Subject: Portable surface roughness tester

Hello,

We supply measuring tools to small machine shops. Our customers want to check the finish of a turned, milled or ground face beside the machine, without carrying the part to the inspection room. We need a hand-held, battery-powered roughness tester that draws a stylus over the face and shows Ra or Rz. We expect to sell 1,500 a year and want to pay no more than 220 euros each.

It should cover Ra 0.05 to 10 µm with cutoffs of 0.25, 0.8 and 2.5 mm. Each trace is five cutoffs long, plus one before and one after. The longest may take 20 seconds. The stylus tip is to have a shape from ISO 3274, a 90° cone with 10 µm radius. It may press with at most 20 mN, and the probe as a whole with at most 0.5 N, because customers measure finished faces.

Much of the work is small. The stylus must reach 15 mm into a 6 mm bore. The tester must also stand level with its front on a part 10 mm high and its rear on the table, and not sink when someone leans on the rear with 10 N.

It has to fit a case pocket of 200 x 65 x 55 mm with the probe in any position, and weigh under 500 g. We want six hours of measuring per charge. Our chargers give 5 V through a 3.5 x 1.35 mm barrel plug, and our data leads end in a 3.5 mm three-pole jack plug.

Users wear thin gloves, have oily hands and work in some oil mist. They must be able to change a damaged probe without tools. A knock from above or from the side should not reach the stylus while the tester is carried.

Regards,
Purchasing

**Design reasoning**

**What the trace demands**

The longest trace is seven cutoffs of 2.5 mm, so 17.5 mm, and 20 s allows no less than 0.88 mm/s. I plan for 1 mm/s. The hard number is Ra 0.05 µm: whatever guides the stylus must not add height of that order.

A probe guided only by the instrument's own slide needs a nearly perfect slide. With 0.03 mm play in bushes 33 mm apart, a stylus run out to 76 mm ahead of the front bush could wander 0.03 / 33 x 76 = 0.07 mm, over a thousand times the smallest Ra. A lapped datum or preloaded ball slide would be needed, and 220 euros does not leave room for one. The customer wants only Ra and Rz, so I let a skid ride on the work next to the stylus and measure the stylus against it. The slide then only has to pull. The price is that the tester cannot show waviness or form.

**Folding the drive over the probe**

The pickup is 79 mm long with its pins, and the motor, coupling and screw take 88.5 mm. In line, with 18.5 mm of run-out and 16 mm for a rear leg, that is 202 mm before any wall, which misses the 200 mm pocket. So the pickup runs in a channel under the deck of the base, and the drive sits on top. A carrier reaches down through a slot and joins the two. The body comes to 140 mm.

The base stands on two rails either side of the channel. It is aluminium 6063, sawn from an extruded profile that already has rails, flange and channel, so milling only trues the faces and cuts the outline and openings. Milling it from solid would remove the channel from every piece; a die-casting tool is hard to pay back at 1,500 a year.

**Pulling at 1 mm/s**

A bought 150 rpm gearmotor turns an M4 x 0.5 screw; 1 mm/s needs 120 rpm. I allow 2 N of drag. With friction of 0.2, the thread takes about 1.0 N mm and the collar 1.2 N mm, against 8 N mm rated. A belt on a 10 mm pulley would have to turn at only 1.9 rpm and need another gear stage. The thread's slope of 0.04 is also far below its friction, so the pickup stays where it stops.

The saddle is clamped on a 4 mm hardened, ground rod in sintered bronze bushes. A fork on a 3 mm dowel stops it rolling. The nut floats 0.3 mm in the saddle, so a slightly bent screw does not steer the rod. The frame is 28 mm long inside for an 8 mm saddle, giving 20 mm between hard stops. The limit switches trip 0.5 mm before each, leaving 19 mm. The screw's 0.2 mm end play is harmless because each trace runs one way.

**Letting the skid find the work**

The pickup's 8 mm spigot plugs 10 mm deep into a sleeve hung from the carrier on a spring-steel leaf, 0.3 x 9 mm. The leaf is formed 4° more open than it sits. Its stiffness EI is 3,900 N mm², so 4° over about 13 mm gives 21 N mm, or 0.18 N at the skid 116 mm away. With the pickup's weight I estimate 0.3 N. Off the work, a stop screw lets the skid hang 1.2 mm below the rails, so it always lands before them.

The skid is sapphire, with a 48 mm radius along the trace and 2.5 mm across, so it also sits in a 6 mm bore. The stylus comes through a hole 1.3 mm behind its crown. From the skid's underside to the top of the head is 5.2 mm.

**Reading hundredths of a micrometre**

A piezo element is the cheap sensor, but a 2.5 mm wave at 1 mm/s lasts 2.5 s and its charge leaks away. I use two coils in ferrite cores, with armatures 11 mm either side of the lever's pivot: one gap closes as the other opens, which cancels drift. The stylus is 42.7 mm from the pivot, so 80 µm at the tip is 21 µm at a 0.2 mm gap.

The pivot is a phosphor bronze strip, 0.1 x 2.4 mm, with no play. Formed 3.5° open over 1.9 mm free length it gives 22 x 0.061 / 1.9 = 0.71 N mm, or 16.6 mN at the stylus, and is trued to 16 mN.

**Hand, keys and leg**

The shell is moulded ABS with 2 mm walls; at this volume the tool pays back against printing or milling a cover with so many openings. The eight keys are embossed in one PVC film, 10.8 x 8.4 mm each with at least 2.6 mm between them for gloves. The film also covers the window's edges and the screw posts. The switches and LCD are bought and sit on a display board. The main board stands on edge on one side of the deck and the cell on the other.

For small work, two rods with a common foot slide in a bracket behind the shell. Closed, the foot is 6.5 mm above the rail plane; 18 mm of travel brings it 11.5 mm below. A thumbscrew clamps one rod. Holding 10 N and about 2 N of the tester's own weight at a friction of 0.15 on two sides needs 40 N, which is about 24 N mm at the knob.

A moulded sheath screws to the base's front. It is 23 mm long, as far as the pickup can reach, and level with the rails, so the front can rest on it.

For carrying, a moulded ABS cover pushes over the front by hand, with or without the sheath. The skid and stylus can hang 1.4 mm below the rails, so its sides reach at least 2.1 mm below them. Four ribs stop it at the shell's front, and two tongues under the rails spring into the gap that bares the trunk. Each is 5 x 1.8 mm, bends about 1 mm over a length of 21 mm and presses with 2 N. On 45° slopes with a friction of 0.2, the pair holds the cover with about 6 N.

**Order of assembly**

The bushes go into the frame and the frame onto the base, then saddle, dowel, nut, screw, coupling and motor. The sleeve, leaf and carrier are aligned as a group and held by the rod. The main board and cell follow, then the finished cover from above, with four screws from below, and the leg. The pickup is built separately: its stylus force is trued before the trunk closes it. The trimmer holes are plugged last, once the trimmers are set.

**Check against the request**

- Trace: met, 19 mm between switch trips, or 18.4 mm if each trips 0.3 mm early, for 17.5 mm.
- Time: 17.5 s at 1 mm/s by calculation; speed under load to be tested.
- Ra range: the stylus can move 0.23 mm down and 0.62 mm up, which covers the Rz of about 40 to 70 µm usual at Ra 10 µm. Resolution at Ra 0.05 µm is to be tested.
- Stylus: met for the tip's shape, with a bought diamond. The force is well above the standard's nominal 0.75 mN, though within the 20 mN allowed.
- Forces: 16 mN, varying about 0.5 mN over ±80 µm, and about 0.3 N for the probe; both to be confirmed on a balance.
- Bore: met for reach with the sheath off; the stylus gets 18.7 mm in. The tester has to be packed up to the height of the bore.
- Level on a 10 mm part: met, 11.5 mm. The 10 N hold is to be tested with oily rods.
- Size: met with the leg closed. It is 160 x 58 x 47.6 mm drawn in, 179 mm long run out, and 49 mm high with the skid and stylus hanging. The carrying cover makes it 183 x 60.4 x 51.8 mm wherever the probe stands, which still fits the pocket.
- Mass: met, about 388 g by calculation with the sheath, the carrying cover and the plugs, with 420 g allowed in the design and 500 g in the request.
- Battery: 3.7 Wh / 0.4 W = 9.2 h by calculation; to be tested.
- Charger and data plugs: met by matching sockets, but only for plug bodies that enter the shell's 8.5 mm wells. The buyer has yet to be asked for the diameter of theirs; thicker ones need wider wells.
- Gloves: about 3.3 N a key, to be tested.
- Oil: partly missed. The film seals the keys, but the pickup's opening is open to mist. The sockets and two trimmer holes would let in more, so soft PVC plugs close them; those of the sockets are loose and come out for charging and data. The boards get a coat of polyurethane lacquer, with the sockets, the leads' connectors, the trimmers, the switches and the LCD masked; this coat isn't in the model yet. To keep mist from the drive, the deck's slot still needs a folding cover that moves with the carrier. Whether the drive and pickup stand the mist that still enters has to be tested.
- Probe change: to be tested with oily gloves. Three contacts hold it with 3.6 N in all, and the gap in the rails bares only the lowest 2.9 mm of the trunk. With the sheath on, the pickup must be drawn in first; it then slides 15 mm forward and drops out through the open underside.
- Guard: met against direct contact from above and from the side with the carrying cover on. The sheath alone would let the skid and stylus hang up to 1.4 mm below its lower edges; it is open in front and below, and fitting it takes two screws. Without it, the drawn-in tip still stands about 4 mm out. The cover's sides end 0.7 mm lower than the hanging stylus. It is open below, and is one more part to take off before measuring. Whether it stays on under a hard knock, and comes off easily with oily gloves, is to be tested, as is the shock that reaches the stylus through the body.
- Price: not costed; parts, assembly and a share of the tools have to be summed against the 220 euros before release. The skid, plain bushes, stock gearmotor and extruded base serve it.

The model that follows shows the sheath, the carrying cover and the two socket plugs beside the tester.

design.py (build123d, millimetres) builds the pieces and their assembly, and ends with product, the parts list, where each made piece names the folder of its shop programs. Its other words: bodies: what moves as one, the first standing still; joins: how the copies of a body hold; joints: a tree, each at 0 in the pose drawn; after: joints that move first; holds_by: the pair that keeps a setting, or hand, or load; lifted: off the floor for this move; flexible: thin and springy; stops: copies that meet at the end of a range; couples: gears, screws, belts and cables; followers: pushed along until they touch; order: each copy with the way it comes from, and how far; show: about six seconds of the product at work; comes_out: pulls right out; along: threaded on before the wire is fixed; beside: lies by the product; flexes: a piece that bends as the hinge; yearly: how many are made in a year; spec: the ratings, loads, sizes and flows of such a product; harnesses: wires and cables with their ends, holds and runs, cut to length. Part 1 of 2:

FILE: design.py
"""Hand-held skidded surface roughness tester, with its pickup drawn in.

x runs from the front wall to the rear; the pickup and the guide rod lie in the plane y = 0.
"""
from functools import cache
from math import radians, sqrt, tan

from build123d import *


# Shell
LENGTH, WIDTH, HEIGHT, WALL, CORNER, EDGE, DRAFT = 140, 54, 47, 2, 3.5, 3.2, 1
MID_X, RIM_Z, ROOF_Z = LENGTH / 2, 5, HEIGHT - WALL
BULGE, BULGE_X, BULGE_BLEND = 4, 24, 60
WAIST, WAIST_Z = 3.5, (15, 32)
JACK_XS, JACK_Z, JACK_WELL = (16, 28.5), 30, 8.5
JACK, JACK_HS, JACK_RING, JACK_TAIL, JACK_COLLAR = 10, (9, 9.6), (5.5, 0.2), 6, 11.3
TRIMMERS, TRIMMER_HOLE = [(15, z) for z in (20.5, 12.5)], 3
POSTS = [(MID_X + x, y) for x in (-31, 31) for y in (-18, 18)]
POST_D, POST_DRAFT, WELL_D, WELL_Z = 5.8, 0.6, 3.8, 17

# Keys and display
FILM = 0.3
OVERLAY_X, OVERLAY_Y, OVERLAY_R = 6.8, (-21.5, 18.5), 2.5
KEYS = [(MID_X + x, y) for x in (-52.5, -38, 38, 52.5) for y in (0.5, -10.5)]
KEY, WINDOW_AT, WINDOW = (10.8, 8.4, 2), (MID_X, 0), (48, 27)
WINDOW_R = 0.6  # left by the cutter
KEY_HOLE, EMBOSS, KEY_GAP, KEY_TRAVEL, PANE, PANE_T = (9, 7, 1), 0.6, 0.25, 0.25, (53, 32), 1
STICKER_D, STICKER_T, STICKER_Z = 12, 0.1, 28
PCB, LCD, SWITCH_H, PANE_LEDGE = 1.6, (54, 32, 3.2), 6, 1.2
DISPLAY_Z = HEIGHT - FILM + EMBOSS - KEY_GAP - SWITCH_H - PCB
DISPLAY_SCREWS = [(MID_X + x, y) for x in (-45.25, 45.25) for y in (-5, 12)]

# Base
RAIL_Y, RAIL_Z, RAIL_CHAMFER, CHANNEL_R, CHANNEL_Z = 14.5, 3.5, 1, 6, 5.5
SHEATH_HOLES = [(y, 2.7) for y in (-11, 11)]  # ISO 261 M3
DECK_Z, DECK_Y, DECK_END = 14, 10, 2.4
SLOT_X, SLOT, FINGER_X, FINGER_L = 110, (36, 11.5, 3.5), 32, 24
MAIN_SCREWS = [(x, 10) for x in (8.2, 36, 76, 131)]
SHEATH_THREAD, FRAME_THREAD, ANGLE_THREAD, HOLDER_THREAD = 6, 6.5, 3.8, 5.5
MAIN_BOARD, MAIN_Z, DISPLAY_BOARD, POST_CLEAR = (130, 30.5), 21.25, (120, 33), 7.6
LINK_AT, LINK_NOTCH = (106.5, 9), (14, 3)

# Cell
CELL, FOAM = (40, 30, 8), 0.5
TAPE, CELL_PAD = (CELL[0] + FOAM, CELL[1] + FOAM, FOAM), (20, CELL[2], FOAM)
HOLDER, HOLDER_T, HOLDER_TAB, HOLDER_EARS = (42.2, 31.6, 8), 0.6, 16, (54, 8)
HOLDER_SCREWS = [(x, 4.5) for x in (-24, 24)]
HOLDER_TABS = [Pos(x, y) * Rot(Z=90 * k) for k, (x, y) in enumerate(((HOLDER[0] / 2, 19), (0, HOLDER[1]), (-HOLDER[0] / 2, 19)))]

# Drive
AXIS_Z, SCREW_Y, LEAD, PLAY, PRESS = 21, -9, 0.5, 0.03, 0.02
STROKE, OVERRUN, PRETRAVEL = 20, 1, 0.5  # the limit switches trip 19 apart, 0.5 before the saddle meets a wall
SADDLE, SADDLE_Y, SADDLE_Z, NUT, NUT_FLOAT, NUT_POCKET = (8, 19, 14), SCREW_Y / 2, 3, (5, 7, 8), 0.3, 5.1
DOWEL_D, DOWEL_L, DOWEL_Y, DOWEL_Z = 3, 40, -11.5, 7
FORK_Y, POCKET_Y, POCKET_Z = DOWEL_Y + 0.5, SCREW_Y + NUT[1] / 2 + NUT_FLOAT, NUT[2] / 2 + NUT_FLOAT
FRAME_X, FRAME_W, FRAME_H, FRAME_WALL, FRAME_FLOOR = 54, 20, 17.5, 5, 2.5
FRAME_L, BORE_Z = 2 * FRAME_WALL + SADDLE[0] + STROKE, AXIS_Z - DECK_Z
FRAME_SCREWS = [(x, -10) for x in (10, FRAME_L - 10)]
LIMIT_XS, LIMIT_PITCH, LIMIT_T, LIMIT_THREAD, PLUNGER_Y, TAG_PITCH = (3, FRAME_L - 3), 6.5, 5.8, 4.8, -2, 5.08
LIMIT_SCREWS = [(x, SADDLE_Y - PLUNGER_Y + side * LIMIT_PITCH / 2) for x in LIMIT_XS for side in (-1, 1)]
REAR_WALL_X = FRAME_X + FRAME_L - FRAME_WALL
SADDLE_X = REAR_WALL_X - OVERRUN - SADDLE[0] / 2
ROD_D, ROD_L, ROD_CHAMFER, ROD_FLAT, BUSH_WALL, TRIP_D, TRIP_L = 4, 69, 0.5, (5, 1.6), 1.5, 2, 10
SCREW_D, SCREW_TIP, SCREW_END, JOURNAL_D, REAR_JOURNAL_D, COLLAR_D = 4, -4.5, FRAME_L + 1.5, 3, 5, 7
THREAD_X, RELIEF_W, RELIEF_D = (FRAME_WALL + 0.3, FRAME_L - FRAME_WALL - 1.1), 1.1, 3.3
CLIP_X, CLIP_W, CLIP_D, FLAT_L, FLAT_Z = -0.8, 0.7, 2.3, 3, 1
MOTOR_X, MOTOR_PITCH, ENCODER_X, ENCODER_Z = 34, 9, -24.8, 8.5  # N20 gearmotor face
ANGLE_T, ANGLE_R, ANGLE_W, ANGLE_H, ANGLE_FOOT, ANGLE_TAB = 1, 1, 14, 13, 16, (11, 18.5)
ANGLE_SCREWS = [(x, 7 - SCREW_Y) for x in (-13, -8)]
MOTOR_HOLES = [(-MOTOR_PITCH / 2, 1.9), (0, 4.2), (MOTOR_PITCH / 2, 1.9)]  # the middle one centres the motor's boss
COUPLING_X, COUPLING_D, COUPLING_L, COUPLING_BORE, GRUB_X = 46.7, 9.5, 12.7, 3.8, 4.5
CARRIER_X, CARRIER, CARRIER_Z, TIE_Z, TIE_D = 118, (6, 10), (1, 29), 16, 3.5
TONGUE_L, TONGUE_Z, TONGUE_R, STOP_X, STOP_GAP = 30, 3.4, 3, -27, 0.25
ROD_END, ROD_SCREW_XS = CARRIER_X + CARRIER[0], (SADDLE_X, CARRIER_X + CARRIER[0] / 2)
LOOP_Z, LOOP_TIE_X = 19, 113
TIE_HOLES = [(LOOP_TIE_X, 3 * side - LOOP_Z) for side in (-1, 1)]
LEAF_T, LEAF_R, LEAF_W, LEAF_L, LEAF_H, LEAF_FREE = 0.3, 1.2, 9, 16, 7, 4
LEAF_YS, LEAF_HOLE_X, LEAF_HOLE_Z, LEAF_SLOT, LEAF_Z = (-2.2, 2.2), 13, 4.5, 0.5, 7.4

# Pickup: 79 long with its pins; run out, its whole nose stands before the front wall
TIP_X, NOSE_Z, NOSE_D, NOSE_WALL, NOSE_BORE, REACH, BOND = -4, 3.1, IN / 8, 0.4, 2.4, 22, 0.05
HEAD_D, HEAD_L, HEAD_LAP, HEAD_END, HEAD_GROOVE = 4.2, 8, 3, 1, (1, 0.5, 3.8)
STYLUS_X, STYLUS_D, STYLUS_HOLE, NOSE_SEAT, NOSE_LAP = 3.3, 0.4, 1, 3.2, 6
SKID_R, SKID_CROSS_R, SKID_END_R, SKID_APEX, SKID_XS, SKID_W, SKID_H = 48, 2.5, 0.5, -1.3, (-2.8, 1.3), 2.4, 1.5
TRUNK_Z, TRUNK_D, TRUNK_L, TRUNK_BORE, GRIP_XS, GRIP = 5.4, 9.5, 35, 8, range(6, 31, 6), (1.1, 9.1)
MOUNT_HEAD, MOUNT_BAY, SPIGOT_L, LEAD_IN, PIVOT_X, CORE_ARM, CORE_SEAT = 7, (8.5, 40), 10, 0.45, 24, 11, 1.9
MOUNT_X, MOUNT_L, NOSE_L = TIP_X + REACH, MOUNT_HEAD + TRUNK_L + SPIGOT_L, REACH - HEAD_L + HEAD_LAP + NOSE_LAP
CORE_XS = (PIVOT_X - CORE_ARM, PIVOT_X + CORE_ARM)
LEVER, LEVER_X, LEVER_Z = 1.2, (-1.2, 56), 2.9
PIVOT_T, PIVOT_R, PIVOT_W, PIVOT_L, PIVOT_SLIT, PIVOT_FREE = 0.1, 0.3, 2.4, 2.5, (0.4, 1.5), 3.5
CORE_D, CORE_H, CORE_GROOVE, AIR_GAP = 5.8, 2.6, (1.8, 4, 1.7), 0.2
LEVER_TOP, CORE_Z = LEVER_Z + LEVER / 2, TRUNK_Z + CORE_SEAT - CORE_H
ARMATURE_T, PIVOT_H = CORE_Z - AIR_GAP - LEVER_TOP, TRUNK_Z + PIVOT_SLIT[1] - LEVER_TOP

# Plug and socket
PLUG_D, PLUG_L, PLUG_ROOM, KEYWAY_W, LUG = 6.5, 4, 12.5, 2, (2, 1.9, 4.6)
PIN_D, PIN_L, PIN_OUT, PIN_GRIP = 1, 11, 5, 0.1
PINS = [(at.position.X, at.position.Y) for at in PolarLocations(1.7, 3, 30)]
CONTACT_D, CONTACT_L, CONTACT_FLANGE = 1.8, 7, (2.3, 0.4)
SOCKET_X, SOCKET_L = SPIGOT_L + 0.7, 5
SLEEVE_X, SLEEVE_ROOM, TANG_XS, TANG_Z, TAIL_D, TAIL_HOLE = MOUNT_X + MOUNT_HEAD + TRUNK_L, (7, 24), (16.5, 25.5), 4.1, 3, 3.8
TANG_SCREW_X = CARRIER_X - LEAF_HOLE_X - SLEEVE_X
TAIL_X, SLEEVE_L = TANG_SCREW_X + 2.5, CARRIER_X + 2 - SLEEVE_X

# Leg
BRACKET_AT, BRACKET, LIP, FOOT_H = Vector(145, -1, 10.5), (9, 42, 33.5), (2, 1.5), 4
LEG_YS, LEG_BORE, LEG_GUIDE, LEG_CLEAR = (-17.5, 17.5), 3, 21, 3.2
MOUTH, MOUTH_DEPTH, NICK_AT, NICK = 3.4, 3, (1.5, -18.4), (3.6, 2)
MOUTH_R = 0.9  # left by the cutter
LEG_D, LEG_L, LEG_SPIGOT, LEG_TRAVEL = 2.9, 26, 2.5, 18
BRACKET_SCREWS, SCREW_SINK, INSERT, PAD = [(y, 18) for y in (-10, 10)], 4, (4, 3), (32, 28)
THUMB_Z, THUMB_L, THUMB_D, THUMB_H, THUMB_RELIEF = 5.5, 5.5, 9.8, 4, (1.1, 2.3)

# Sheath
SHEATH_L, COLLAR_L, HOOD_R, HOOD_TIP_R, HOOD_TIP_Z, EAR_Y, EAR_H, EAR_HOLE = 23, 7, 8, 5.5, 3.6, 15.5, (5.5, 7), 3.4
SHEATH_AT = (151, 31)

# Carrying cover, which has room for the sheath or the pickup run out, and plugs
COVER_L, COVER_LAP, COVER_GAP, COVER_RIB_ZS = 27, 10, 0.4, (15, 38)
LATCH_YS, LATCH_T, LATCH_H = (8.5, 13.5), 1.8, 1.4
COVER_AT = (100, 66, WALL + COVER_GAP)
DUST_HEAD, DUST_STEM, DUST_AT = (8.7, 5), (3.5, 1.6, 7), [(131, 45), (143, 45)]
TRIMMER_PLUG_L = 4

PITCH = {1.6: 0.35, 2: 0.4, 2.5: 0.45, 3: 0.5}  # ISO 261 coarse
UP, DOWN = (Align.CENTER, Align.CENTER, Align.MIN), (Align.CENTER, Align.CENTER, Align.MAX)


def facing(way, at):
    """The plane of a face that looks along a way, such as "-X"."""
    axis = Vector([way[1] == name for name in "XYZ"])
    return Plane(axis * at, z_dir=axis if way[0] == "+" else -axis)


def holes(way, points, d, depth):
    """Sinks holes into the face that looks along a way."""
    with Locations([Pos(point) * facing(way, 0).location for point in points]):
        Cylinder(d / 2, depth, align=DOWN, mode=Mode.SUBTRACT)


def tapped(way, points, d, depth):
    """Blind threads, with the core hole three pitches deeper."""
    holes(way, points, d, depth)
    holes(way, points, d - PITCH[d], depth + 3 * PITCH[d])


def turned(*outline):
    """Revolves an outline of (x, diameter) about X."""
    with BuildSketch() as half:
        Polygon((outline[0][0], 0), *[(x, d / 2) for x, d in outline], (outline[-1][0], 0), align=None)
    revolve(half.sketch, Axis.X)


def bent(t, r, foot, height, width):
    """An angle of strip: its foot runs to -x on z = 0, the back of its upright lies on x = 0."""
    with BuildSketch(Plane.XZ) as side:
        Polygon((-foot, 0), (0, 0), (0, height), (-t, height), (-t, t), (-foot, t), align=None)
        fillet(side.vertices().sort_by_distance((-t, t))[0], r)
        fillet(side.vertices().sort_by_distance((0, 0))[0], r + t)
    extrude(side.sketch, width / 2, both=True)


def plan(x0, y0, y1, corner=0):
    """A rectangle whose far side bulges."""
    x1 = LENGTH - x0
    with BuildSketch() as sketch:
        with BuildLine():
            Polyline((BULGE_X, y1), (x0, y1), (x0, y0), (x1, y0), (x1, y1), (LENGTH - BULGE_X, y1))
            ThreePointArc((LENGTH - BULGE_X, y1), (MID_X, y1 + BULGE), (BULGE_X, y1))
        make_face()
        fillet(sketch.vertices().filter_by_position(Axis.X, x0 + 1, x1 - 1), BULGE_BLEND)
        if corner:
            ends = sketch.vertices().group_by(Axis.X)
            fillet(ends[0] + ends[-1], corner)
    return sketch.sketch


def arch(x, r, centre, sill=0, splay=0):
    """A round arch across X."""
    with BuildSketch(Plane.YZ.offset(x)) as sketch:
        with BuildLine():
            Polyline((-r, centre), (-r - splay, sill), (r + splay, sill), (r, centre))
            ThreePointArc((r, centre), (0, centre + r), (-r, centre))
        make_face()
    return sketch.sketch


@cache
def hull(inset):
    """The shell's drafted outer form or, with an inset, the room in it."""
    side = [(WIDTH / 2 - inset - (z - RIM_Z) * tan(radians(DRAFT)) - WAIST * (z > WAIST_Z[0]), z) for z in (0, *WAIST_Z, HEIGHT + 1)]
    with BuildPart() as form:
        with BuildSketch(Plane.XY.offset(RIM_Z)), Locations((MID_X, BULGE)):
            Rectangle(LENGTH - 2 * inset, WIDTH + 2 * BULGE - 2 * inset)
        extrude(amount=HEIGHT - RIM_Z - inset, taper=DRAFT)
        with BuildLine(Plane.YZ) as flank:
            lower, upper = Line(*side[:2]), Line(*side[2:])
            Spline(*side[1:3], tangents=(lower % 1, upper % 0))
        sweep(plan(-1, -WIDTH, side[0][0]).face(), flank.wire(), normal=(0, 0, 1), mode=Mode.INTERSECT)
        fillet([e for e in form.edges() if e.bounding_box().size.Z > 1 and abs(e.center().X - MID_X) > MID_X - 5], CORNER - inset)
        fillet(form.faces().sort_by(Axis.Z)[-1].edges(), EDGE - inset)
    return form.part


def make_shell():
    with BuildPart() as shell:
        with BuildSketch(Plane.XY.offset(WELL_Z)), Locations([(x, 1.4 * y) for x, y in POSTS]):
            Rectangle(1.2, 10)
        extrude(amount=HEIGHT, taper=-POST_DRAFT)
        with BuildSketch(Plane.XY.offset(RIM_Z)), Locations(POSTS):
            Circle(POST_D / 2)
        extrude(amount=HEIGHT, taper=-POST_DRAFT)
        with BuildSketch(Plane.XY.offset(DISPLAY_Z + PCB)), Locations(DISPLAY_SCREWS):
            Circle(2.3)
        extrude(amount=6, taper=-DRAFT)
        # Collars close the wells round the sockets; a pad carries the pane
        for x, high in zip(JACK_XS, JACK_HS):
            with BuildSketch(Pos(x, DECK_Y + PCB + high + 0.35, JACK_Z) * Rot(X=90 + POST_DRAFT)):
                SlotCenterPoint((0, JACK_COLLAR), (0, 0), JACK_COLLAR)
            extrude(amount=-10)
        with Locations((*WINDOW_AT, HEIGHT - FILM - PANE_T - PANE_LEDGE)):
            Box(PANE[0] + WALL, PANE[1] + WALL, WALL, align=UP)
        add(hull(WALL / 2), mode=Mode.INTERSECT)
        add(hull(0) - hull(WALL))
        # Upright seat for the leg bracket
        with Locations(BRACKET_AT + (-BRACKET[0] / 2 - 1, 0, BRACKET_SCREWS[0][1])):
            Box(2, *PAD)
        holes("+X", [BRACKET_AT + (0, y, z) for y, z in BRACKET_SCREWS], INSERT[0], 10)
        # Overlay recess, pane rebate, window and key holes
        recess = plan(OVERLAY_X - 0.2, OVERLAY_Y[0] - 0.2, OVERLAY_Y[1] + 0.2, OVERLAY_R + 0.2)
        extrude(Pos(Z=HEIGHT) * recess, FILM, dir=(0, 0, -1), mode=Mode.SUBTRACT)
        with BuildSketch(Plane.XY.offset(HEIGHT)), Locations(WINDOW_AT):
            RectangleRounded(PANE[0] + 0.6, PANE[1] + 0.6, 1)
        extrude(amount=-FILM - PANE_T, mode=Mode.SUBTRACT)
        with BuildSketch(Plane.XY.offset(HEIGHT)):
            with Locations(WINDOW_AT):
                RectangleRounded(WINDOW[0] + 0.5, WINDOW[1] + 0.5, 0.5)
            with Locations(KEYS):
                RectangleRounded(*KEY_HOLE)
        extrude(amount=-WALL - PANE_LEDGE, mode=Mode.SUBTRACT)
        # The posts are cored from above; pilot holes for tapping screws
        with BuildSketch(Plane.XY.offset(HEIGHT)), Locations(POSTS):
            Circle(WELL_D / 2)
        extrude(amount=WELL_Z - HEIGHT, taper=POST_DRAFT, mode=Mode.SUBTRACT)
        holes("-Z", [(x, y, RIM_Z) for x, y in POSTS], 2.3, 9.5)
        holes("-Z", [(x, y, DISPLAY_Z) for x, y in DISPLAY_SCREWS], 1.75, 10)
        # Socket wells, trimmer holes and pickup notch
        holes("+Y", [(x, WIDTH / 2, JACK_Z) for x in JACK_XS], JACK_WELL, 10)
        holes("+Y", [(x, WIDTH / 2, z) for x, z in TRIMMERS], TRIMMER_HOLE, 10)
        extrude(arch(-1, CHANNEL_R, CHANNEL_Z), 5, dir=(1, 0, 0), mode=Mode.SUBTRACT)
    return shell.part


def key_pads(inset):
    """The raised keys of the overlay or, with an inset, the hollows under them."""
    with BuildPart() as pads:
        with BuildSketch(Plane.XY.offset(FILM - inset)), Locations(KEYS):
            RectangleRounded(KEY[0] - 2 * inset, KEY[1] - 2 * inset, KEY[2] - inset)
        extrude(amount=EMBOSS, taper=15)
    return pads.part


def overlay_blank():
    with BuildSketch() as blank:
        add(plan(OVERLAY_X, *OVERLAY_Y, OVERLAY_R))
        with Locations(WINDOW_AT):
            RectangleRounded(*WINDOW, WINDOW_R, mode=Mode.SUBTRACT)
    return blank.sketch


def make_overlay():
    with BuildPart() as overlay:
        extrude(overlay_blank(), FILM, dir=(0, 0, 1))
        add(key_pads(0))
        add(key_pads(FILM), mode=Mode.SUBTRACT)
    return overlay.part


def make_pane():
    with BuildPart() as pane:
        with BuildSketch():
            RectangleRounded(*PANE, 1)
        extrude(amount=PANE_T)
    return pane.part


def make_sticker():
    with BuildPart() as sticker:
        Cylinder(STICKER_D / 2, STICKER_T, align=UP)
    return sticker.part


def base_section(stock=0):
    """The base's profile: datum rails, flange and deck round the pickup channel."""
    near, far = -WIDTH / 2 - 1, WIDTH / 2 + BULGE + 1
    with BuildSketch(Plane.YZ) as section:
        Polygon((RAIL_CHAMFER + stock - RAIL_Y, -stock), (RAIL_Y - RAIL_CHAMFER - stock, -stock), (RAIL_Y, RAIL_CHAMFER), (RAIL_Y, RAIL_Z),
                (far, RAIL_Z), (far, RIM_Z), (DECK_Y, RIM_Z), (DECK_Y, DECK_Z + stock), (-RAIL_Y, DECK_Z + stock), (-RAIL_Y, RIM_Z),
                (near, RIM_Z), (near, RAIL_Z), (-RAIL_Y, RAIL_Z), (-RAIL_Y, RAIL_CHAMFER), align=None)
    return section.sketch - arch(0, CHANNEL_R, CHANNEL_Z, -1)


def make_base():
    with BuildPart() as base:
        extrude(base_section(), LENGTH, dir=(1, 0, 0))
        extrude(plan(0, -WIDTH / 2, WIDTH / 2, CORNER), DECK_Z, dir=(0, 0, 1), mode=Mode.INTERSECT)
        with Locations((0, 0, RIM_Z), (LENGTH, 0, RIM_Z)):
            Box(2 * DECK_END, WIDTH, DECK_Z, align=UP, mode=Mode.SUBTRACT)
        with BuildSketch(), Locations((SLOT_X, 0)):
            RectangleRounded(*SLOT)
        extrude(amount=DECK_Z, mode=Mode.SUBTRACT)
        # A gap in the rails lets the fingers at the pickup's trunk
        with Locations((FINGER_X, 0, RAIL_Z)):
            Box(FINGER_L, WIDTH, RAIL_Z, align=DOWN, mode=Mode.SUBTRACT)
        holes("+Z", [(x, y, RIM_Z) for x, y in POSTS], 3.2, 2)
        tapped("-Y", [(MID_X + x, -RAIL_Y, RIM_Z + z) for x, z in HOLDER_SCREWS], 2.5, HOLDER_THREAD)
        tapped("+Z", [(FRAME_X + x, y, DECK_Z) for x, y in FRAME_SCREWS], 3, FRAME_THREAD)
        tapped("+Z", [(MOTOR_X + ANGLE_T + x, SCREW_Y + y, DECK_Z) for x, y in ANGLE_SCREWS], 2, ANGLE_THREAD)
        holes("+Y", [(x, DECK_Y, z) for x, z in MAIN_SCREWS], 2.5, 9)
        tapped("-X", [(0, y, z) for y, z in SHEATH_HOLES], 3, SHEATH_THREAD)
    return base.part


def holder_back():
    with BuildSketch() as back:
        with Locations((0, 0.5)):
            RectangleRounded(HOLDER[0] - 4, HOLDER[1] - 2.5, 1, align=(Align.CENTER, Align.MIN))
            RectangleRounded(*HOLDER_EARS, 1, align=(Align.CENTER, Align.MIN))
        with Locations(HOLDER_SCREWS):
            Circle(1.45, mode=Mode.SUBTRACT)
    return back.sketch


def make_cell_holder():
    """It screens the cell from the drive; its three tabs and the base hold the cell by foam pads, and the shell's wall leaves it room to swell."""
    with BuildPart() as tab:
        bent(HOLDER_T, HOLDER_T, 4, HOLDER[2], HOLDER_TAB)
    with BuildPart() as holder:
        extrude(holder_back(), HOLDER_T)
        with Locations(HOLDER_TABS):
            add(tab.part)
    return holder.part


def make_frame():
    with BuildPart() as frame:
        with Locations((FRAME_L / 2, SADDLE_Y, 0)):
            Box(FRAME_L, FRAME_W, FRAME_H, align=UP)
        with Locations((FRAME_L / 2, SADDLE_Y, FRAME_FLOOR)):
            Box(FRAME_L - 2 * FRAME_WALL, FRAME_W, FRAME_H, align=UP, mode=Mode.SUBTRACT)
        fillet(frame.edges().filter_by(Axis.Y).group_by(Axis.Z)[1], 0.4)
        holes("+X", [(FRAME_L, 0, BORE_Z)], ROD_D + 2 * BUSH_WALL, FRAME_L)
        holes("+X", [(FRAME_L, DOWEL_Y, BORE_Z + DOWEL_Z)], DOWEL_D - PRESS, FRAME_L)
        holes("+X", [(FRAME_L, SCREW_Y, BORE_Z)], REAR_JOURNAL_D + 2 * BUSH_WALL, FRAME_WALL)
        holes("-X", [(0, SCREW_Y, BORE_Z)], JOURNAL_D + 2 * BUSH_WALL, FRAME_WALL)
        tapped("+Z", [(x, y, FRAME_H) for x, y in LIMIT_SCREWS], 2, LIMIT_THREAD)
        with Locations([(x, y, FRAME_FLOOR) for x, y in FRAME_SCREWS]):
            CounterSinkHole(1.7, 3.4, counter_sink_angle=90)
    return frame.part


def make_bush(bore):
    outside = bore + 2 * BUSH_WALL + PRESS
    with BuildPart() as bush:
        turned((0, outside), (FRAME_WALL, outside))
        holes("-X", [(0, 0, 0)], bore, FRAME_WALL)
    return bush.part


def make_feed_screw():
    """ISO 261 M4 x 0.5, which passes the rear bush freely; the collar and a DIN 6799 clip locate it."""
    front, rear, (start, end) = JOURNAL_D - PLAY, REAR_JOURNAL_D - PLAY, THREAD_X
    with BuildPart() as screw:
        turned((SCREW_TIP, front - 0.4), (SCREW_TIP + 0.2, front), (CLIP_X, front), (CLIP_X, CLIP_D), (CLIP_X + CLIP_W, CLIP_D),
               (CLIP_X + CLIP_W, front), (start, front), (start + LEAD, SCREW_D), (end, SCREW_D), (end, RELIEF_D),
               (end + RELIEF_W, RELIEF_D), (end + RELIEF_W, rear), (FRAME_L, rear), (FRAME_L, COLLAR_D), (SCREW_END, COLLAR_D))
        with Locations((SCREW_TIP, 0, FLAT_Z)):
            Box(2 * FLAT_L, JOURNAL_D, 1, align=UP, mode=Mode.SUBTRACT)
    return screw.part


def make_coupling():
    """Two hubs with blind bores, and the sliding disc between them."""
    end = COUPLING_L / 2
    with BuildPart() as coupling:
        turned((0, COUPLING_D - 0.6), (1.3, COUPLING_D - 0.6), (1.3, COUPLING_D), (end, COUPLING_D))
        holes("+X", [(end, 0, 0)], JOURNAL_D, COUPLING_BORE)
        holes("+Z", [(GRUB_X, 0, COUPLING_D / 2)], 2, COUPLING_D / 2)
        mirror(about=Plane.YZ)
    return coupling.part


def make_saddle():
    """Its fork runs on the guide dowel and keeps the carriage from rolling; the feed nut floats in its pocket and only pushes."""
    face, top = SADDLE[0] / 2, SADDLE_Z + SADDLE[2] / 2
    with BuildPart() as saddle:
        with Locations((0, SADDLE_Y, SADDLE_Z)):
            Box(*SADDLE)
        with BuildSketch(Plane.YZ):
            SlotCenterPoint((-SADDLE[1], DOWEL_Z), (FORK_Y, DOWEL_Z), DOWEL_D + PLAY)
        extrude(amount=face, both=True, mode=Mode.SUBTRACT)
        with BuildSketch(Plane.XY.offset(POCKET_Z)):
            SlotCenterPoint((0, -SADDLE[1]), (0, POCKET_Y), NUT_POCKET)
        extrude(amount=-SADDLE[2], mode=Mode.SUBTRACT)
        holes("+X", [(face, 0, 0)], ROD_D, SADDLE[0])
        holes("+X", [(face, SCREW_Y, 0)], SCREW_D + 2 * NUT_FLOAT, SADDLE[0])
        holes("+Z", [(0, 0, top)], 3, top)
        holes("+Z", [(0, SADDLE_Y, top)], TRIP_D + PLAY, top)
    return saddle.part


def make_feed_nut():
    with BuildPart() as nut:
        Box(*NUT)
        holes("+X", [(NUT[0] / 2, 0, 0)], SCREW_D, NUT[0])
    return nut.part


def make_guide_rod():
    """Two flats in one plane set saddle and carrier upright."""
    d, tip = ROD_D - PLAY, ROD_D - PLAY - 2 * ROD_CHAMFER
    with BuildPart() as rod:
        turned((-ROD_L, tip), (ROD_CHAMFER - ROD_L, d), (-ROD_CHAMFER, d), (0, tip))
        with Locations([(x - ROD_END, 0, ROD_FLAT[1]) for x in ROD_SCREW_XS]):
            Box(ROD_FLAT[0], ROD_D, 1, align=UP, mode=Mode.SUBTRACT)
    return rod.part


def make_carrier():
    """A set screw in its tongue stops the pickup's fall; under a knock the sleeve's tail bears in its hole and spares the leaf."""
    (thick, wide), (sole, top) = CARRIER, CARRIER_Z
    with BuildPart() as carrier:
        with BuildSketch(Plane.XZ) as side:
            Polygon((-TONGUE_L, sole), (thick, sole), (thick, top), (0, top), (0, TONGUE_Z), (-TONGUE_L, TONGUE_Z), align=None)
            fillet(side.vertices().sort_by_distance((0, TONGUE_Z))[0], TONGUE_R)
        extrude(amount=wide / 2, both=True)
        holes("-X", [(0, 0, AXIS_Z)], ROD_D, thick)
        holes("-X", [(0, y, LEAF_Z + LEAF_HOLE_Z) for y in LEAF_YS], 2, thick)
        holes("+X", [(thick, 0, TRUNK_Z)], TAIL_HOLE, thick + TONGUE_R)
        holes("+Z", [(thick / 2, 0, top)], 3, top - AXIS_Z)
        holes("-Z", [(STOP_X, 0, sole)], 2, TONGUE_Z)
        holes("+Y", [(thick / 2, wide / 2, TIE_Z)], TIE_D, wide)
    return carrier.part


def make_suspension_leaf():
    """Formed LEAF_FREE degrees more open than it sits; with the pickup's weight it loads the skid with 0.3 N."""
    with BuildPart() as leaf:
        bent(LEAF_T, LEAF_R, LEAF_L, LEAF_H, LEAF_W)
        # Its preload bows the foot down; the slots let it be set higher on the carrier
        with BuildSketch(Plane.YZ), Locations([(y, LEAF_HOLE_Z - LEAF_SLOT / 2) for y in LEAF_YS]):
            SlotCenterToCenter(LEAF_SLOT, 2.4, rotation=90)
        extrude(amount=-LEAF_T, mode=Mode.SUBTRACT)
        holes("-Z", [(-LEAF_HOLE_X, y, 0) for y in LEAF_YS], 2.4, LEAF_T)
    return leaf.part


def make_motor_bracket():
    with BuildPart() as bracket:
        bent(ANGLE_T, ANGLE_R, ANGLE_FOOT, ANGLE_H, ANGLE_W)
        with Locations((-ANGLE_FOOT, 0, 0)):
            Box(*ANGLE_TAB, ANGLE_T, align=Align.MIN)
        holes("-Z", [(x, y, 0) for x, y in ANGLE_SCREWS], 2.4, ANGLE_T)
        for y, d in MOTOR_HOLES:
            holes("+X", [(0, y, BORE_Z)], d, ANGLE_T)
    return bracket.part


def keyway(x, depth):
    """A slot in the underside, from the end of a tube at x."""
    with BuildSketch() as slot:
        SlotCenterPoint((x, 0), (x + depth, 0), KEYWAY_W)
    extrude(slot.sketch, -TRUNK_D, mode=Mode.SUBTRACT)


def make_sleeve():
    """Its bore carries the pickup's spigot, and its flared keyway turns the pickup upright before the pins meet."""
    with BuildPart() as sleeve:
        turned((0, TRUNK_D), (TAIL_X, TRUNK_D), (TAIL_X, TAIL_D), (SLEEVE_L, TAIL_D))
        holes("-X", [(0, 0, 0)], TRUNK_BORE, SOCKET_X + SOCKET_L)
        holes("-X", [(0, 0, 0)], *SLEEVE_ROOM)
        chamfer(sleeve.faces().sort_by(Axis.X)[0].inner_wires()[0].edges(), LEAD_IN)
        with Locations((TANG_XS[0], 0, LEAF_Z - TRUNK_Z), (TANG_XS[1], 0, TANG_Z - TRUNK_Z - TRUNK_D)):
            Box(SLEEVE_L, TRUNK_D, TRUNK_D, align=(Align.MIN, Align.CENTER, Align.MIN), mode=Mode.SUBTRACT)
        holes("+Z", [(TANG_SCREW_X, y, LEAF_Z - TRUNK_Z) for y in LEAF_YS], 2, LEAF_Z - TANG_Z)
        keyway(0, SOCKET_X + LUG[0])
        with BuildSketch():
            RegularPolygon(KEYWAY_W, 4)
        extrude(amount=-TRUNK_D, mode=Mode.SUBTRACT)
    return sleeve.part


def insulator(d, length, hole):
    """A drafted disc with three holes and a key lug; its mating face lies on x = 0."""
    with BuildPart() as disc:
        with BuildSketch(Plane.YZ):
            Circle((d - BOND) / 2)
        extrude(amount=length, taper=DRAFT / 2)
        Box(*LUG, align=(Align.MIN, Align.CENTER, Align.MAX))
        holes("-X", [(0, y, z) for y, z in PINS], hole + BOND, length)
    return disc.part


def make_socket():
    return insulator(TRUNK_BORE, SOCKET_L, CONTACT_D)


def make_contact():
    """The fingers of its spring clip stand PIN_GRIP closer than the pin is thick."""
    (flange, thick), bore = CONTACT_FLANGE, PIN_D + 0.3
    with BuildPart() as room:
        turned((-thick, CONTACT_D), (0, bore), (0.8, PIN_D - PIN_GRIP), (1.2, PIN_D - PIN_GRIP), (1.2, bore), (PIN_OUT, bore))
    with BuildPart() as contact:
        turned((-thick, flange), (0, flange), (0, CONTACT_D), (CONTACT_L, CONTACT_D))
        add(room.part, mode=Mode.SUBTRACT)
    return contact.part


def make_pin(d, length):
    with BuildPart() as pin:
        Cylinder(d / 2, length, align=UP)
        chamfer(pin.edges().filter_by(GeomType.CIRCLE), 0.2)
    return pin.part


def make_plug():
    return insulator(PLUG_D, PLUG_L, PIN_D)


def make_trunk():
    """A cover over the sensor mount, grooved for the fingers."""
    width, root = GRIP
    grooves = [at for x in GRIP_XS for at in ((x, TRUNK_D), (x, root), (x + width, root), (x + width, TRUNK_D))]
    with BuildPart() as trunk:
        turned((0, TRUNK_D), *grooves, (TRUNK_L, TRUNK_D))
        holes("-X", [(0, 0, 0)], TRUNK_BORE, TRUNK_L)
    return trunk.part


def make_nose():
    with BuildPart() as nose:
        with BuildSketch(Plane.YZ):
            Circle(NOSE_D / 2)
            Circle(NOSE_D / 2 - NOSE_WALL, mode=Mode.SUBTRACT)
        extrude(amount=NOSE_L)
    return nose.part


def make_head():
    x, width, root = HEAD_GROOVE
    with BuildPart() as head:
        turned((0, HEAD_D - 0.6), (0.3, HEAD_D), (x, HEAD_D), (x, root), (x + width, root), (x + width, HEAD_D), (HEAD_L, HEAD_D))
        holes("+X", [(HEAD_L, 0, 0)], NOSE_SEAT, HEAD_LAP)
        holes("+X", [(HEAD_L, 0, 0)], NOSE_BORE, HEAD_L - HEAD_END)
        with Locations((0, 0, SKID_H - NOSE_Z)):
            Box(2 * (STYLUS_X + SKID_XS[1]), HEAD_D, HEAD_D, align=DOWN, mode=Mode.SUBTRACT)
        holes("-Z", [(STYLUS_X, 0, -HEAD_D / 2)], STYLUS_HOLE, HEAD_D / 2)
    return head.part


def make_skid():
    """A shoe with rounded ends that rides on its unbroken crown, ahead of the stylus; across, it is rounder than a 5.5 bore."""
    front, apex, rear = [(x, SKID_R - sqrt(SKID_R ** 2 - (x - SKID_APEX) ** 2)) for x in (SKID_XS[0], SKID_APEX, SKID_XS[1])]
    with BuildPart() as skid:
        with BuildSketch(Plane.XZ) as side:
            with BuildLine():
                ThreePointArc(front, apex, rear)
                Polyline(rear, (rear[0], SKID_CROSS_R), (front[0], SKID_CROSS_R), front)
            make_face()
            fillet(side.vertices().sort_by(Axis.Y)[:2], SKID_END_R)
        revolve(axis=Axis((0, 0, SKID_CROSS_R), (1, 0, 0)))
        Box(HEAD_L, SKID_W, 2 * SKID_H, mode=Mode.INTERSECT)
        Hole(STYLUS_HOLE / 2)
    return skid.part


def make_stylus():
    """ISO 3274: a 90 degree cone."""
    with BuildPart() as stylus:
        Cone(0.01, STYLUS_D / 2, STYLUS_D / 2, align=UP)
        extrude(stylus.faces().sort_by(Axis.Z)[-1], LEVER_TOP - STYLUS_D / 2)
    return stylus.part


def make_stylus_arm():
    with BuildPart() as arm:
        with BuildSketch(Plane.YZ.offset(LEVER_X[0])):
            Rectangle(LEVER, LEVER)
        extrude(amount=LEVER_X[1] - LEVER_X[0])
        Hole((STYLUS_D + BOND) / 2)
    return arm.part


def make_pivot_spring():
    """Formed PIVOT_FREE degrees more open than it sits, and trued on a gram gauge to 16 mN at the stylus."""
    with BuildPart() as spring:
        bent(PIVOT_T, PIVOT_R, PIVOT_L, PIVOT_H, PIVOT_W)
    return spring.part


def make_sensor_mount():
    """The pickup's backbone: nose seat, pivot slit, core seats, spigot and keyway are cut in one piece."""
    spigot = TRUNK_BORE - PLAY
    with BuildPart() as mount:
        turned((0, TRUNK_D), (MOUNT_HEAD, TRUNK_D), (MOUNT_HEAD, spigot), (MOUNT_L - LEAD_IN, spigot), (MOUNT_L, spigot - 2 * LEAD_IN))
        with Locations((sum(MOUNT_BAY) / 2, 0, 0)):
            Box(MOUNT_BAY[1] - MOUNT_BAY[0], TRUNK_D, TRUNK_D, align=DOWN, mode=Mode.SUBTRACT)
        with Locations((PIVOT_X - PIVOT_SLIT[0] / 2, 0, 0)):
            Box(PIVOT_SLIT[0], TRUNK_D, PIVOT_SLIT[1], align=UP, mode=Mode.SUBTRACT)
        holes("-Z", [(x, 0, 0) for x in CORE_XS], CORE_D + 4 * BOND, CORE_SEAT)
        holes("-X", [(0, 0, NOSE_Z - TRUNK_Z)], NOSE_SEAT, NOSE_LAP)
        holes("-X", [(0, 0, NOSE_Z - TRUNK_Z)], NOSE_BORE, MOUNT_BAY[0])
        holes("+X", [(MOUNT_L, 0, 0)], PLUG_D, PLUG_ROOM)
        keyway(MOUNT_L, LUG[0])
    return mount.part


def make_pot_core():
    with BuildPart() as core:
        Cylinder(CORE_D / 2, CORE_H, align=UP)
        with BuildSketch():
            Circle(CORE_GROOVE[1] / 2)
            Rectangle(CORE_D, 2, align=(Align.MIN, Align.CENTER))
            Circle(CORE_GROOVE[0] / 2, mode=Mode.SUBTRACT)
        extrude(amount=CORE_GROOVE[2], mode=Mode.SUBTRACT)
    return core.part


def make_coil():
    with BuildPart() as coil:
        Cylinder(CORE_GROOVE[1] / 2 - 0.1, CORE_GROOVE[2] - 0.1, align=DOWN)
        Hole(CORE_GROOVE[0] / 2 + BOND)
    return coil.part


def make_armature():
    with BuildPart() as armature:
        Cylinder(CORE_D / 2, ARMATURE_T, align=UP)
    return armature.part


def bracket_section():
    """The leg bracket's profile, with a lip on its far side."""
    x, y = BRACKET[0] / 2, BRACKET[1] / 2
    with BuildSketch() as section:
        Polygon((-x, -y), (x, -y), (x, y), (LIP[0] - x, y), (LIP[0] - x, y + LIP[1]), (-x, y + LIP[1]), align=None)
        fillet(section.vertices(), 0.5)
    return section.sketch


def make_leg_bracket():
    with BuildPart() as bracket:
        extrude(bracket_section(), BRACKET[2])
        holes("-Z", [(0, y, 0) for y in LEG_YS], LEG_BORE, LEG_GUIDE)
        holes("+Z", [(0, y, BRACKET[2]) for y in LEG_YS], LEG_CLEAR, BRACKET[2] - LEG_GUIDE)
        with BuildSketch(Plane.XY.offset(BRACKET[2])):
            with Locations([(0, y) for y in LEG_YS]):
                RectangleRounded(MOUTH, MOUTH, MOUTH_R)
            with Locations(NICK_AT):
                RectangleRounded(*NICK, MOUTH_R)
        extrude(amount=-MOUTH_DEPTH, mode=Mode.SUBTRACT)
        for d, depth in ((3.4, BRACKET[0]), (6, SCREW_SINK)):
            holes("+X", [(BRACKET[0] / 2, y, z) for y, z in BRACKET_SCREWS], d, depth)
        holes("+X", [(BRACKET[0] / 2, LEG_YS[1], THUMB_Z)], 3, BRACKET[0] / 2)
    return bracket.part


def make_leg_foot():
    with BuildPart() as foot:
        Box(*BRACKET[:2], FOOT_H, align=DOWN)
        holes("+Z", [(0, y, 0) for y in LEG_YS], LEG_SPIGOT, FOOT_H)
    return foot.part


def make_leg_rod():
    spigot = LEG_SPIGOT - BOND
    with BuildPart() as rod:
        turned((-LEG_L, LEG_D), (0, LEG_D), (0, spigot), (FOOT_H - 0.5, spigot), (FOOT_H - 0.2, spigot - 0.3))
    return rod.part


def make_thumbscrew():
    """ISO 261 M3; its tip bears on a leg rod."""
    (relief, root), end = THUMB_RELIEF, THUMB_L + THUMB_H
    with BuildPart() as screw:
        turned((0, 2.2), (0.4, 3), (THUMB_L - relief, 3), (THUMB_L - relief, root), (THUMB_L, root), (THUMB_L, THUMB_D - 0.8),
               (THUMB_L + 0.4, THUMB_D), (end, THUMB_D))
    return screw.part


def hood(inset):
    """The sheath's collar and tapered nose or, with an inset, the room under them, which is open at both ends."""
    sill, splay, r = -inset, 0.15, HOOD_R - inset
    with BuildPart() as form:
        loft([arch(inset, r, CHANNEL_Z, sill, splay), arch(-COLLAR_L, r, CHANNEL_Z, sill, splay),
              arch(-SHEATH_L - 0.2, HOOD_TIP_R - inset, HOOD_TIP_Z, sill, splay)], ruled=True)
    return form.part


def make_sheath():
    flank = [(EAR_Y, 0), (EAR_Y - 0.1, EAR_H[0]), (HOOD_R, EAR_H[1]), (HOOD_R - 1.5, EAR_H[1] + 2.5)]
    with BuildPart() as sheath:
        with BuildSketch(Plane.YZ) as ears:
            Polygon(*flank, *[(-y, z) for y, z in flank[::-1]], align=None)
            fillet(ears.vertices().filter_by_position(Axis.Y, *EAR_H), 1.5)
        extrude(amount=-COLLAR_L)
        split(bisect_by=Plane((0.2 - COLLAR_L, 0, 0), z_dir=(1, 0, -tan(radians(DRAFT)))))
        add(hood(0))
        add(hood(WALL), mode=Mode.SUBTRACT)
        split(bisect_by=Plane((-SHEATH_L, 0, 0), z_dir=(1, 0, -tan(radians(DRAFT)))))
        holes("+X", [(0, y, z) for y, z in SHEATH_HOLES], EAR_HOLE, COLLAR_L)
    return sheath.part


def cover_form(inset):
    """The carrying cover's outer form or, with an inset, the room in it, which is open to the rear."""
    ends = []
    for x in (COVER_LAP, inset - COVER_L):
        room = WALL + COVER_GAP - inset - (COVER_LAP - x) * tan(radians(DRAFT / 2))
        with BuildSketch(Plane.YZ.offset(x)) as end, Locations((0, HEIGHT / 2)):
            RectangleRounded(WIDTH + 2 * room, HEIGHT + 2 * room, EDGE - inset)
        ends.append(end.sketch)
    with BuildPart() as form:
        loft(ends, ruled=True)
    return form.part


def make_carrying_cover():
    """Its ribs stop at the shell's front; its tongues spring up into the gap in the rails and hold it there."""
    (near, far), rise = LATCH_YS, LATCH_H + COVER_GAP
    tip = FINGER_X - FINGER_L / 2 + LATCH_H - COVER_GAP - 0.2  # the slope bears on the gap's edge
    with BuildPart() as cover:
        add(cover_form(0))
        add(cover_form(WALL), mode=Mode.SUBTRACT)
        # Under the rails the floor gives way to the tongues
        with Locations((0, 0, 1)):
            Box(2 * COVER_LAP, WIDTH - 4, 5, align=(Align.MIN, Align.CENTER, Align.MAX), mode=Mode.SUBTRACT)
        with BuildSketch(Plane.XZ):
            Polygon((-3, -COVER_GAP - LATCH_T), (tip + rise, -COVER_GAP - LATCH_T), (tip + rise, -COVER_GAP), (tip, LATCH_H),
                    (tip - rise, -COVER_GAP), (-3, -COVER_GAP), align=None)
        extrude(amount=far, both=True)
        # Room for the hanging skid
        with Locations((WALL - COVER_L, 0, 2)):
            Box(LENGTH, 2 * near, 6, align=(Align.MIN, Align.CENTER, Align.MAX), mode=Mode.SUBTRACT)
        for z in COVER_RIB_ZS:
            with Locations([((z - RIM_Z) * tan(radians(DRAFT)), side * 22.5, z) for side in (-1, 1)]):
                Box(COVER_L - 1, 11, 1.5, align=(Align.MAX, Align.CENTER, Align.CENTER))
    return cover.part


def make_dust_plug():
    """Its head closes a socket's well; its hollow stem fits the data and the charge socket."""
    (head, high), (stem, bore, length) = DUST_HEAD, DUST_STEM
    with BuildPart() as plug:
        Cylinder(head / 2, high, align=UP)
        Cylinder(stem / 2, high + length, align=UP)
        holes("+Z", [(0, 0, high + length)], bore, length)
    return plug.part


def make_main_board():
    """It stands on edge beside the deck: its own y points down. The notch clears the display board's socket."""
    with BuildPart() as board:
        with BuildSketch():
            with Locations((MID_X, -MAIN_Z)):
                RectangleRounded(*MAIN_BOARD, 1)
            with Locations([(x, -z) for x, z in MAIN_SCREWS]):
                Circle(1.35, mode=Mode.SUBTRACT)
            with Locations((JACK_XS[0], -JACK_Z)):
                Circle(JACK_TAIL / 2 + 0.15, mode=Mode.SUBTRACT)
            with Locations(TIE_HOLES):
                Circle(1.5, mode=Mode.SUBTRACT)
            with Locations((LINK_AT[0], -MAIN_Z - MAIN_BOARD[1] / 2)):
                SlotOverall(*LINK_NOTCH, mode=Mode.SUBTRACT)
        extrude(amount=PCB)
    return board.part


def make_display_board():
    with BuildPart() as board:
        with BuildSketch():
            with Locations(WINDOW_AT):
                Rectangle(*DISPLAY_BOARD)
            with Locations(POSTS):
                Circle(POST_CLEAR / 2, mode=Mode.SUBTRACT)
            with Locations(DISPLAY_SCREWS):
                Circle(1.2, mode=Mode.SUBTRACT)
        extrude(amount=PCB)
    return board.part


def make_block(*size):
    with BuildPart() as block:
        Box(*size, align=UP)
    return block.part


def jack_body(high):
    with BuildPart() as body:
        Box(JACK, JACK, high - JACK_RING[1], align=UP)
        Cylinder(JACK_RING[0] / 2, high, align=UP)
    return body.part


def make_data_jack():
    """IEC 60603-11: it takes a plug of 3.5 x 14, so its tail passes through the board."""
    with BuildPart() as jack:
        add(jack_body(JACK_HS[0]))
        Cylinder(JACK_TAIL / 2, JACK_TAIL, align=DOWN)
        holes("+Z", [(0, 0, JACK_HS[0])], 3.6, 14.5)
    return jack.part


def make_charge_jack():
    """It takes a barrel plug of 3.5 x 1.35."""
    with BuildPart() as jack:
        add(jack_body(JACK_HS[1]))
        holes("+Z", [(0, 0, JACK_HS[1])], 3.8, 8)
        Cylinder(0.65, JACK_HS[1] - 0.7, align=UP)
    return jack.part


def make_key_switch():
    with BuildPart() as switch:
        Box(6, 6, 3.5, align=UP)
        holes("+Z", [(0, 0, 3.5)], 3.6, 1 + KEY_TRAVEL)
    return switch.part


def make_key_stem():
    with BuildPart() as stem, Locations((0, 0, 2.5)):
        Cylinder(1.75, SWITCH_H - 2.5, align=UP)
    return stem.part


def make_limit_switch():
    with BuildPart() as switch:
        with Locations((1.75, 0, 0)):
            Box(6.5, 12.8, LIMIT_T)
        with Locations((-3, 0, 0)), GridLocations(0, TAG_PITCH, 1, 3):
            Box(3, 0.4, 0.9)
        with Locations((4, PLUNGER_Y, 0)):
            Box(3, 1.3, 3, mode=Mode.SUBTRACT)
        with GridLocations(0, LIMIT_PITCH, 1, 2):
            Hole(1.05)
    return switch.part


def make_limit_plunger():
    """Free, it stands 6 from the fixing holes; it trips at 5.5, within 0.3."""
    with BuildPart() as plunger, Locations((4.75, PLUNGER_Y, 0)):
        Box(2.5, 1.2, 2.9)
    return plunger.part


def make_motor():
    with BuildPart() as motor:
        turned((-24, 12), (-9, 12))
        Box(48, 12, 10, mode=Mode.INTERSECT)
        with Locations((-4.5, 0, 0)):
            Box(9, 12, 10)
        turned((0, 4), (0.7, 4))
        # The encoder's board and magnet
        with Locations((ENCODER_X, 0, ENCODER_Z)):
            Box(1.6, 12, 14, align=DOWN)
        turned((-29, 9), (-24, 9))
        holes("+X", [(0.7, 0, 0)], JOURNAL_D, 5.7)
        holes("+X", [(0, side * MOTOR_PITCH / 2, 0) for side in (-1, 1)], 1.6, 3)
    return motor.part


def make_motor_shaft():
    with BuildPart() as shaft:
        turned((-5, JOURNAL_D - PLAY), (10, JOURNAL_D - PLAY))
        with Locations((6, 0, FLAT_Z)):
            Box(8, JOURNAL_D, 1, align=UP, mode=Mode.SUBTRACT)
    return shaft.part


def make_screw(d, length, head, high):
    with BuildPart() as screw:
        Cylinder(head / 2, high, align=UP)
        fillet(screw.edges().sort_by(Axis.Z)[-1], high / 2)
        Cylinder(d / 2, length, align=DOWN)
    return screw.part


def make_countersunk_screw():
    with BuildPart() as screw:
        Cone(1.5, 3.36, 1.86, align=DOWN)
        Cylinder(1.5, 8, align=DOWN)
    return screw.part


def make_set_screw(d, length):
    with BuildPart() as screw:
        Cylinder(d / 2, length, align=DOWN)
        chamfer(screw.edges().sort_by(Axis.Z)[0], d / 8)
    return screw.part


def make_insert():
    with BuildPart() as insert:
        Cylinder(INSERT[0] / 2, INSERT[1], align=DOWN)
        Hole(1.5)
    return insert.part


def make_clip():
    with BuildPart() as clip:
        with BuildSketch():
            Circle(3)
            Circle(CLIP_D / 2, mode=Mode.SUBTRACT)
            Rectangle(3, 1.9, align=(Align.MIN, Align.CENTER), mode=Mode.SUBTRACT)
        extrude(amount=0.6)
    return clip.part

FRAME_AT, ANGLE_AT = Pos(FRAME_X, 0, DECK_Z), Pos(MOTOR_X + ANGLE_T, SCREW_Y, DECK_Z)
MAIN_AT, HOLDER_AT = Pos(Y=DECK_Y) * Rot(X=-90), Pos(MID_X, -RAIL_Y, RIM_Z) * Rot(X=90)
CELL_AT = HOLDER_AT * Pos(0, FOAM + CELL[1] / 2, HOLDER_T + FOAM)
PIN_X, CONTACT_X = MOUNT_X + MOUNT_L + PIN_OUT - PIN_L, SLEEVE_X + SOCKET_X
LIMIT_Z = DECK_Z + FRAME_H + LIMIT_T / 2
LIMITS_AT = [Pos(FRAME_X + x, SADDLE_Y - PLUNGER_Y, LIMIT_Z) * Rot(Y=turn) for x, turn in zip(LIMIT_XS, (0, 180))]
THUMB_AT = BRACKET_AT + (LEG_D / 2, LEG_YS[1], THUMB_Z)

if __name__ == "__main__":
    bush, key_switch, key_stem = make_bush(ROD_D), make_key_switch(), make_key_stem()
    assembly = Compound(children=[
        Location() * make_base(),  # Base-1
        Location() * make_shell(),  # Shell-1
        Pos(Z=HEIGHT - FILM) * make_overlay(),  # Overlay-1
        Pos(*WINDOW_AT, HEIGHT - FILM - PANE_T) * make_pane(),  # Pane-1
        Pos(Z=RIM_Z) * Rot(Y=DRAFT) * Pos(Z=STICKER_Z - RIM_Z) * Rot(Y=-90) * make_sticker(),  # Sticker-1
        *[Pos(x, y, RAIL_Z) * Rot(X=180) * make_screw(2.9, 9.5, 5.5, 2.4) for x, y in POSTS],  # Housing screw
        Pos(Z=DISPLAY_Z) * make_display_board(),  # Display board-1
        Pos(*WINDOW_AT, DISPLAY_Z + PCB) * make_block(*LCD),  # LCD-1
        *[Pos(x, y, DISPLAY_Z + PCB) * key_switch for x, y in KEYS],  # Key switch
        *[Pos(x, y, DISPLAY_Z + PCB) * key_stem for x, y in KEYS],  # Key stem
        *[Pos(x, y, DISPLAY_Z) * Rot(X=180) * make_screw(2.2, 6.5, 4.2, 1.8) for x, y in DISPLAY_SCREWS],  # Display screw
        MAIN_AT * make_main_board(),  # Main board-1
        MAIN_AT * Pos(JACK_XS[0], -JACK_Z, PCB) * make_data_jack(),  # Data jack-1
        MAIN_AT * Pos(JACK_XS[1], -JACK_Z, PCB) * make_charge_jack(),  # Charge jack-1
        *[MAIN_AT * Pos(x, -z, PCB) * make_screw(2.5, 6, 5, 2.1) for x, z in MAIN_SCREWS],  # Board screw
        HOLDER_AT * make_cell_holder(),  # Cell holder-1
        *[HOLDER_AT * Pos(x, y, HOLDER_T) * make_screw(2.5, 5, 5, 2.1) for x, y in HOLDER_SCREWS],  # Holder screw
        CELL_AT * Pos(Z=-FOAM) * make_block(*TAPE),  # Cell tape-1
        CELL_AT * make_block(*CELL),  # Cell-1
        *[CELL_AT * Rot(Z=90 * k) * Pos(CELL[k % 2] / 2, 0, CELL[2] / 2) * Rot(90, 90, 0) * make_block(*CELL_PAD) for k in range(4)],  # Cell pad
        FRAME_AT * make_frame(),  # Frame-1
        *[FRAME_AT * Pos(x, y, FRAME_FLOOR) * make_countersunk_screw() for x, y in FRAME_SCREWS],  # Frame screw
        *[Pos(x, 0, AXIS_Z) * bush for x in (FRAME_X, REAR_WALL_X)],  # Bush
        Pos(FRAME_X, SCREW_Y, AXIS_Z) * make_bush(JOURNAL_D),  # Small bush-1
        Pos(REAR_WALL_X, SCREW_Y, AXIS_Z) * make_bush(REAR_JOURNAL_D),  # Large bush-1
        Pos(FRAME_X + (FRAME_L - DOWEL_L) / 2, DOWEL_Y, AXIS_Z + DOWEL_Z) * Rot(Y=90) * make_pin(DOWEL_D, DOWEL_L),  # Guide dowel-1
        Pos(FRAME_X, SCREW_Y, AXIS_Z) * make_feed_screw(),  # Feed screw-1
        Pos(FRAME_X + CLIP_X + 0.05, SCREW_Y, AXIS_Z) * Rot(Y=90) * make_clip(),  # Clip-1
        Pos(COUPLING_X, SCREW_Y, AXIS_Z) * make_coupling(),  # Coupling-1
        *[Pos(COUPLING_X + x, SCREW_Y, AXIS_Z + FLAT_Z + 3) * make_set_screw(2, 3) for x in (-GRUB_X, GRUB_X)],  # Coupling screw
        ANGLE_AT * make_motor_bracket(),  # Motor bracket-1
        Pos(MOTOR_X, SCREW_Y, AXIS_Z) * make_motor(),  # Motor-1
        Pos(MOTOR_X, SCREW_Y, AXIS_Z) * make_motor_shaft(),  # Motor shaft-1
        *[ANGLE_AT * Pos(0, side * MOTOR_PITCH / 2, BORE_Z) * Rot(Y=90) * make_screw(1.6, 3, 3.2, 1.3) for side in (-1, 1)],  # Motor screw
        *[ANGLE_AT * Pos(x, y, ANGLE_T) * make_screw(2, 4, 4, 1.6) for x, y in ANGLE_SCREWS],  # Bracket screw
        *[place * make_limit_switch() for place in LIMITS_AT],  # Limit switch
        *[place * make_limit_plunger() for place in LIMITS_AT],  # Limit plunger
        *[FRAME_AT * Pos(x, y, FRAME_H + LIMIT_T) * make_screw(2, 10, 4, 1.6) for x, y in LIMIT_SCREWS],  # Switch screw
        Pos(SADDLE_X, 0, AXIS_Z) * make_saddle(),  # Saddle-1
        Pos(SADDLE_X, SCREW_Y, AXIS_Z) * make_feed_nut(),  # Feed nut-1
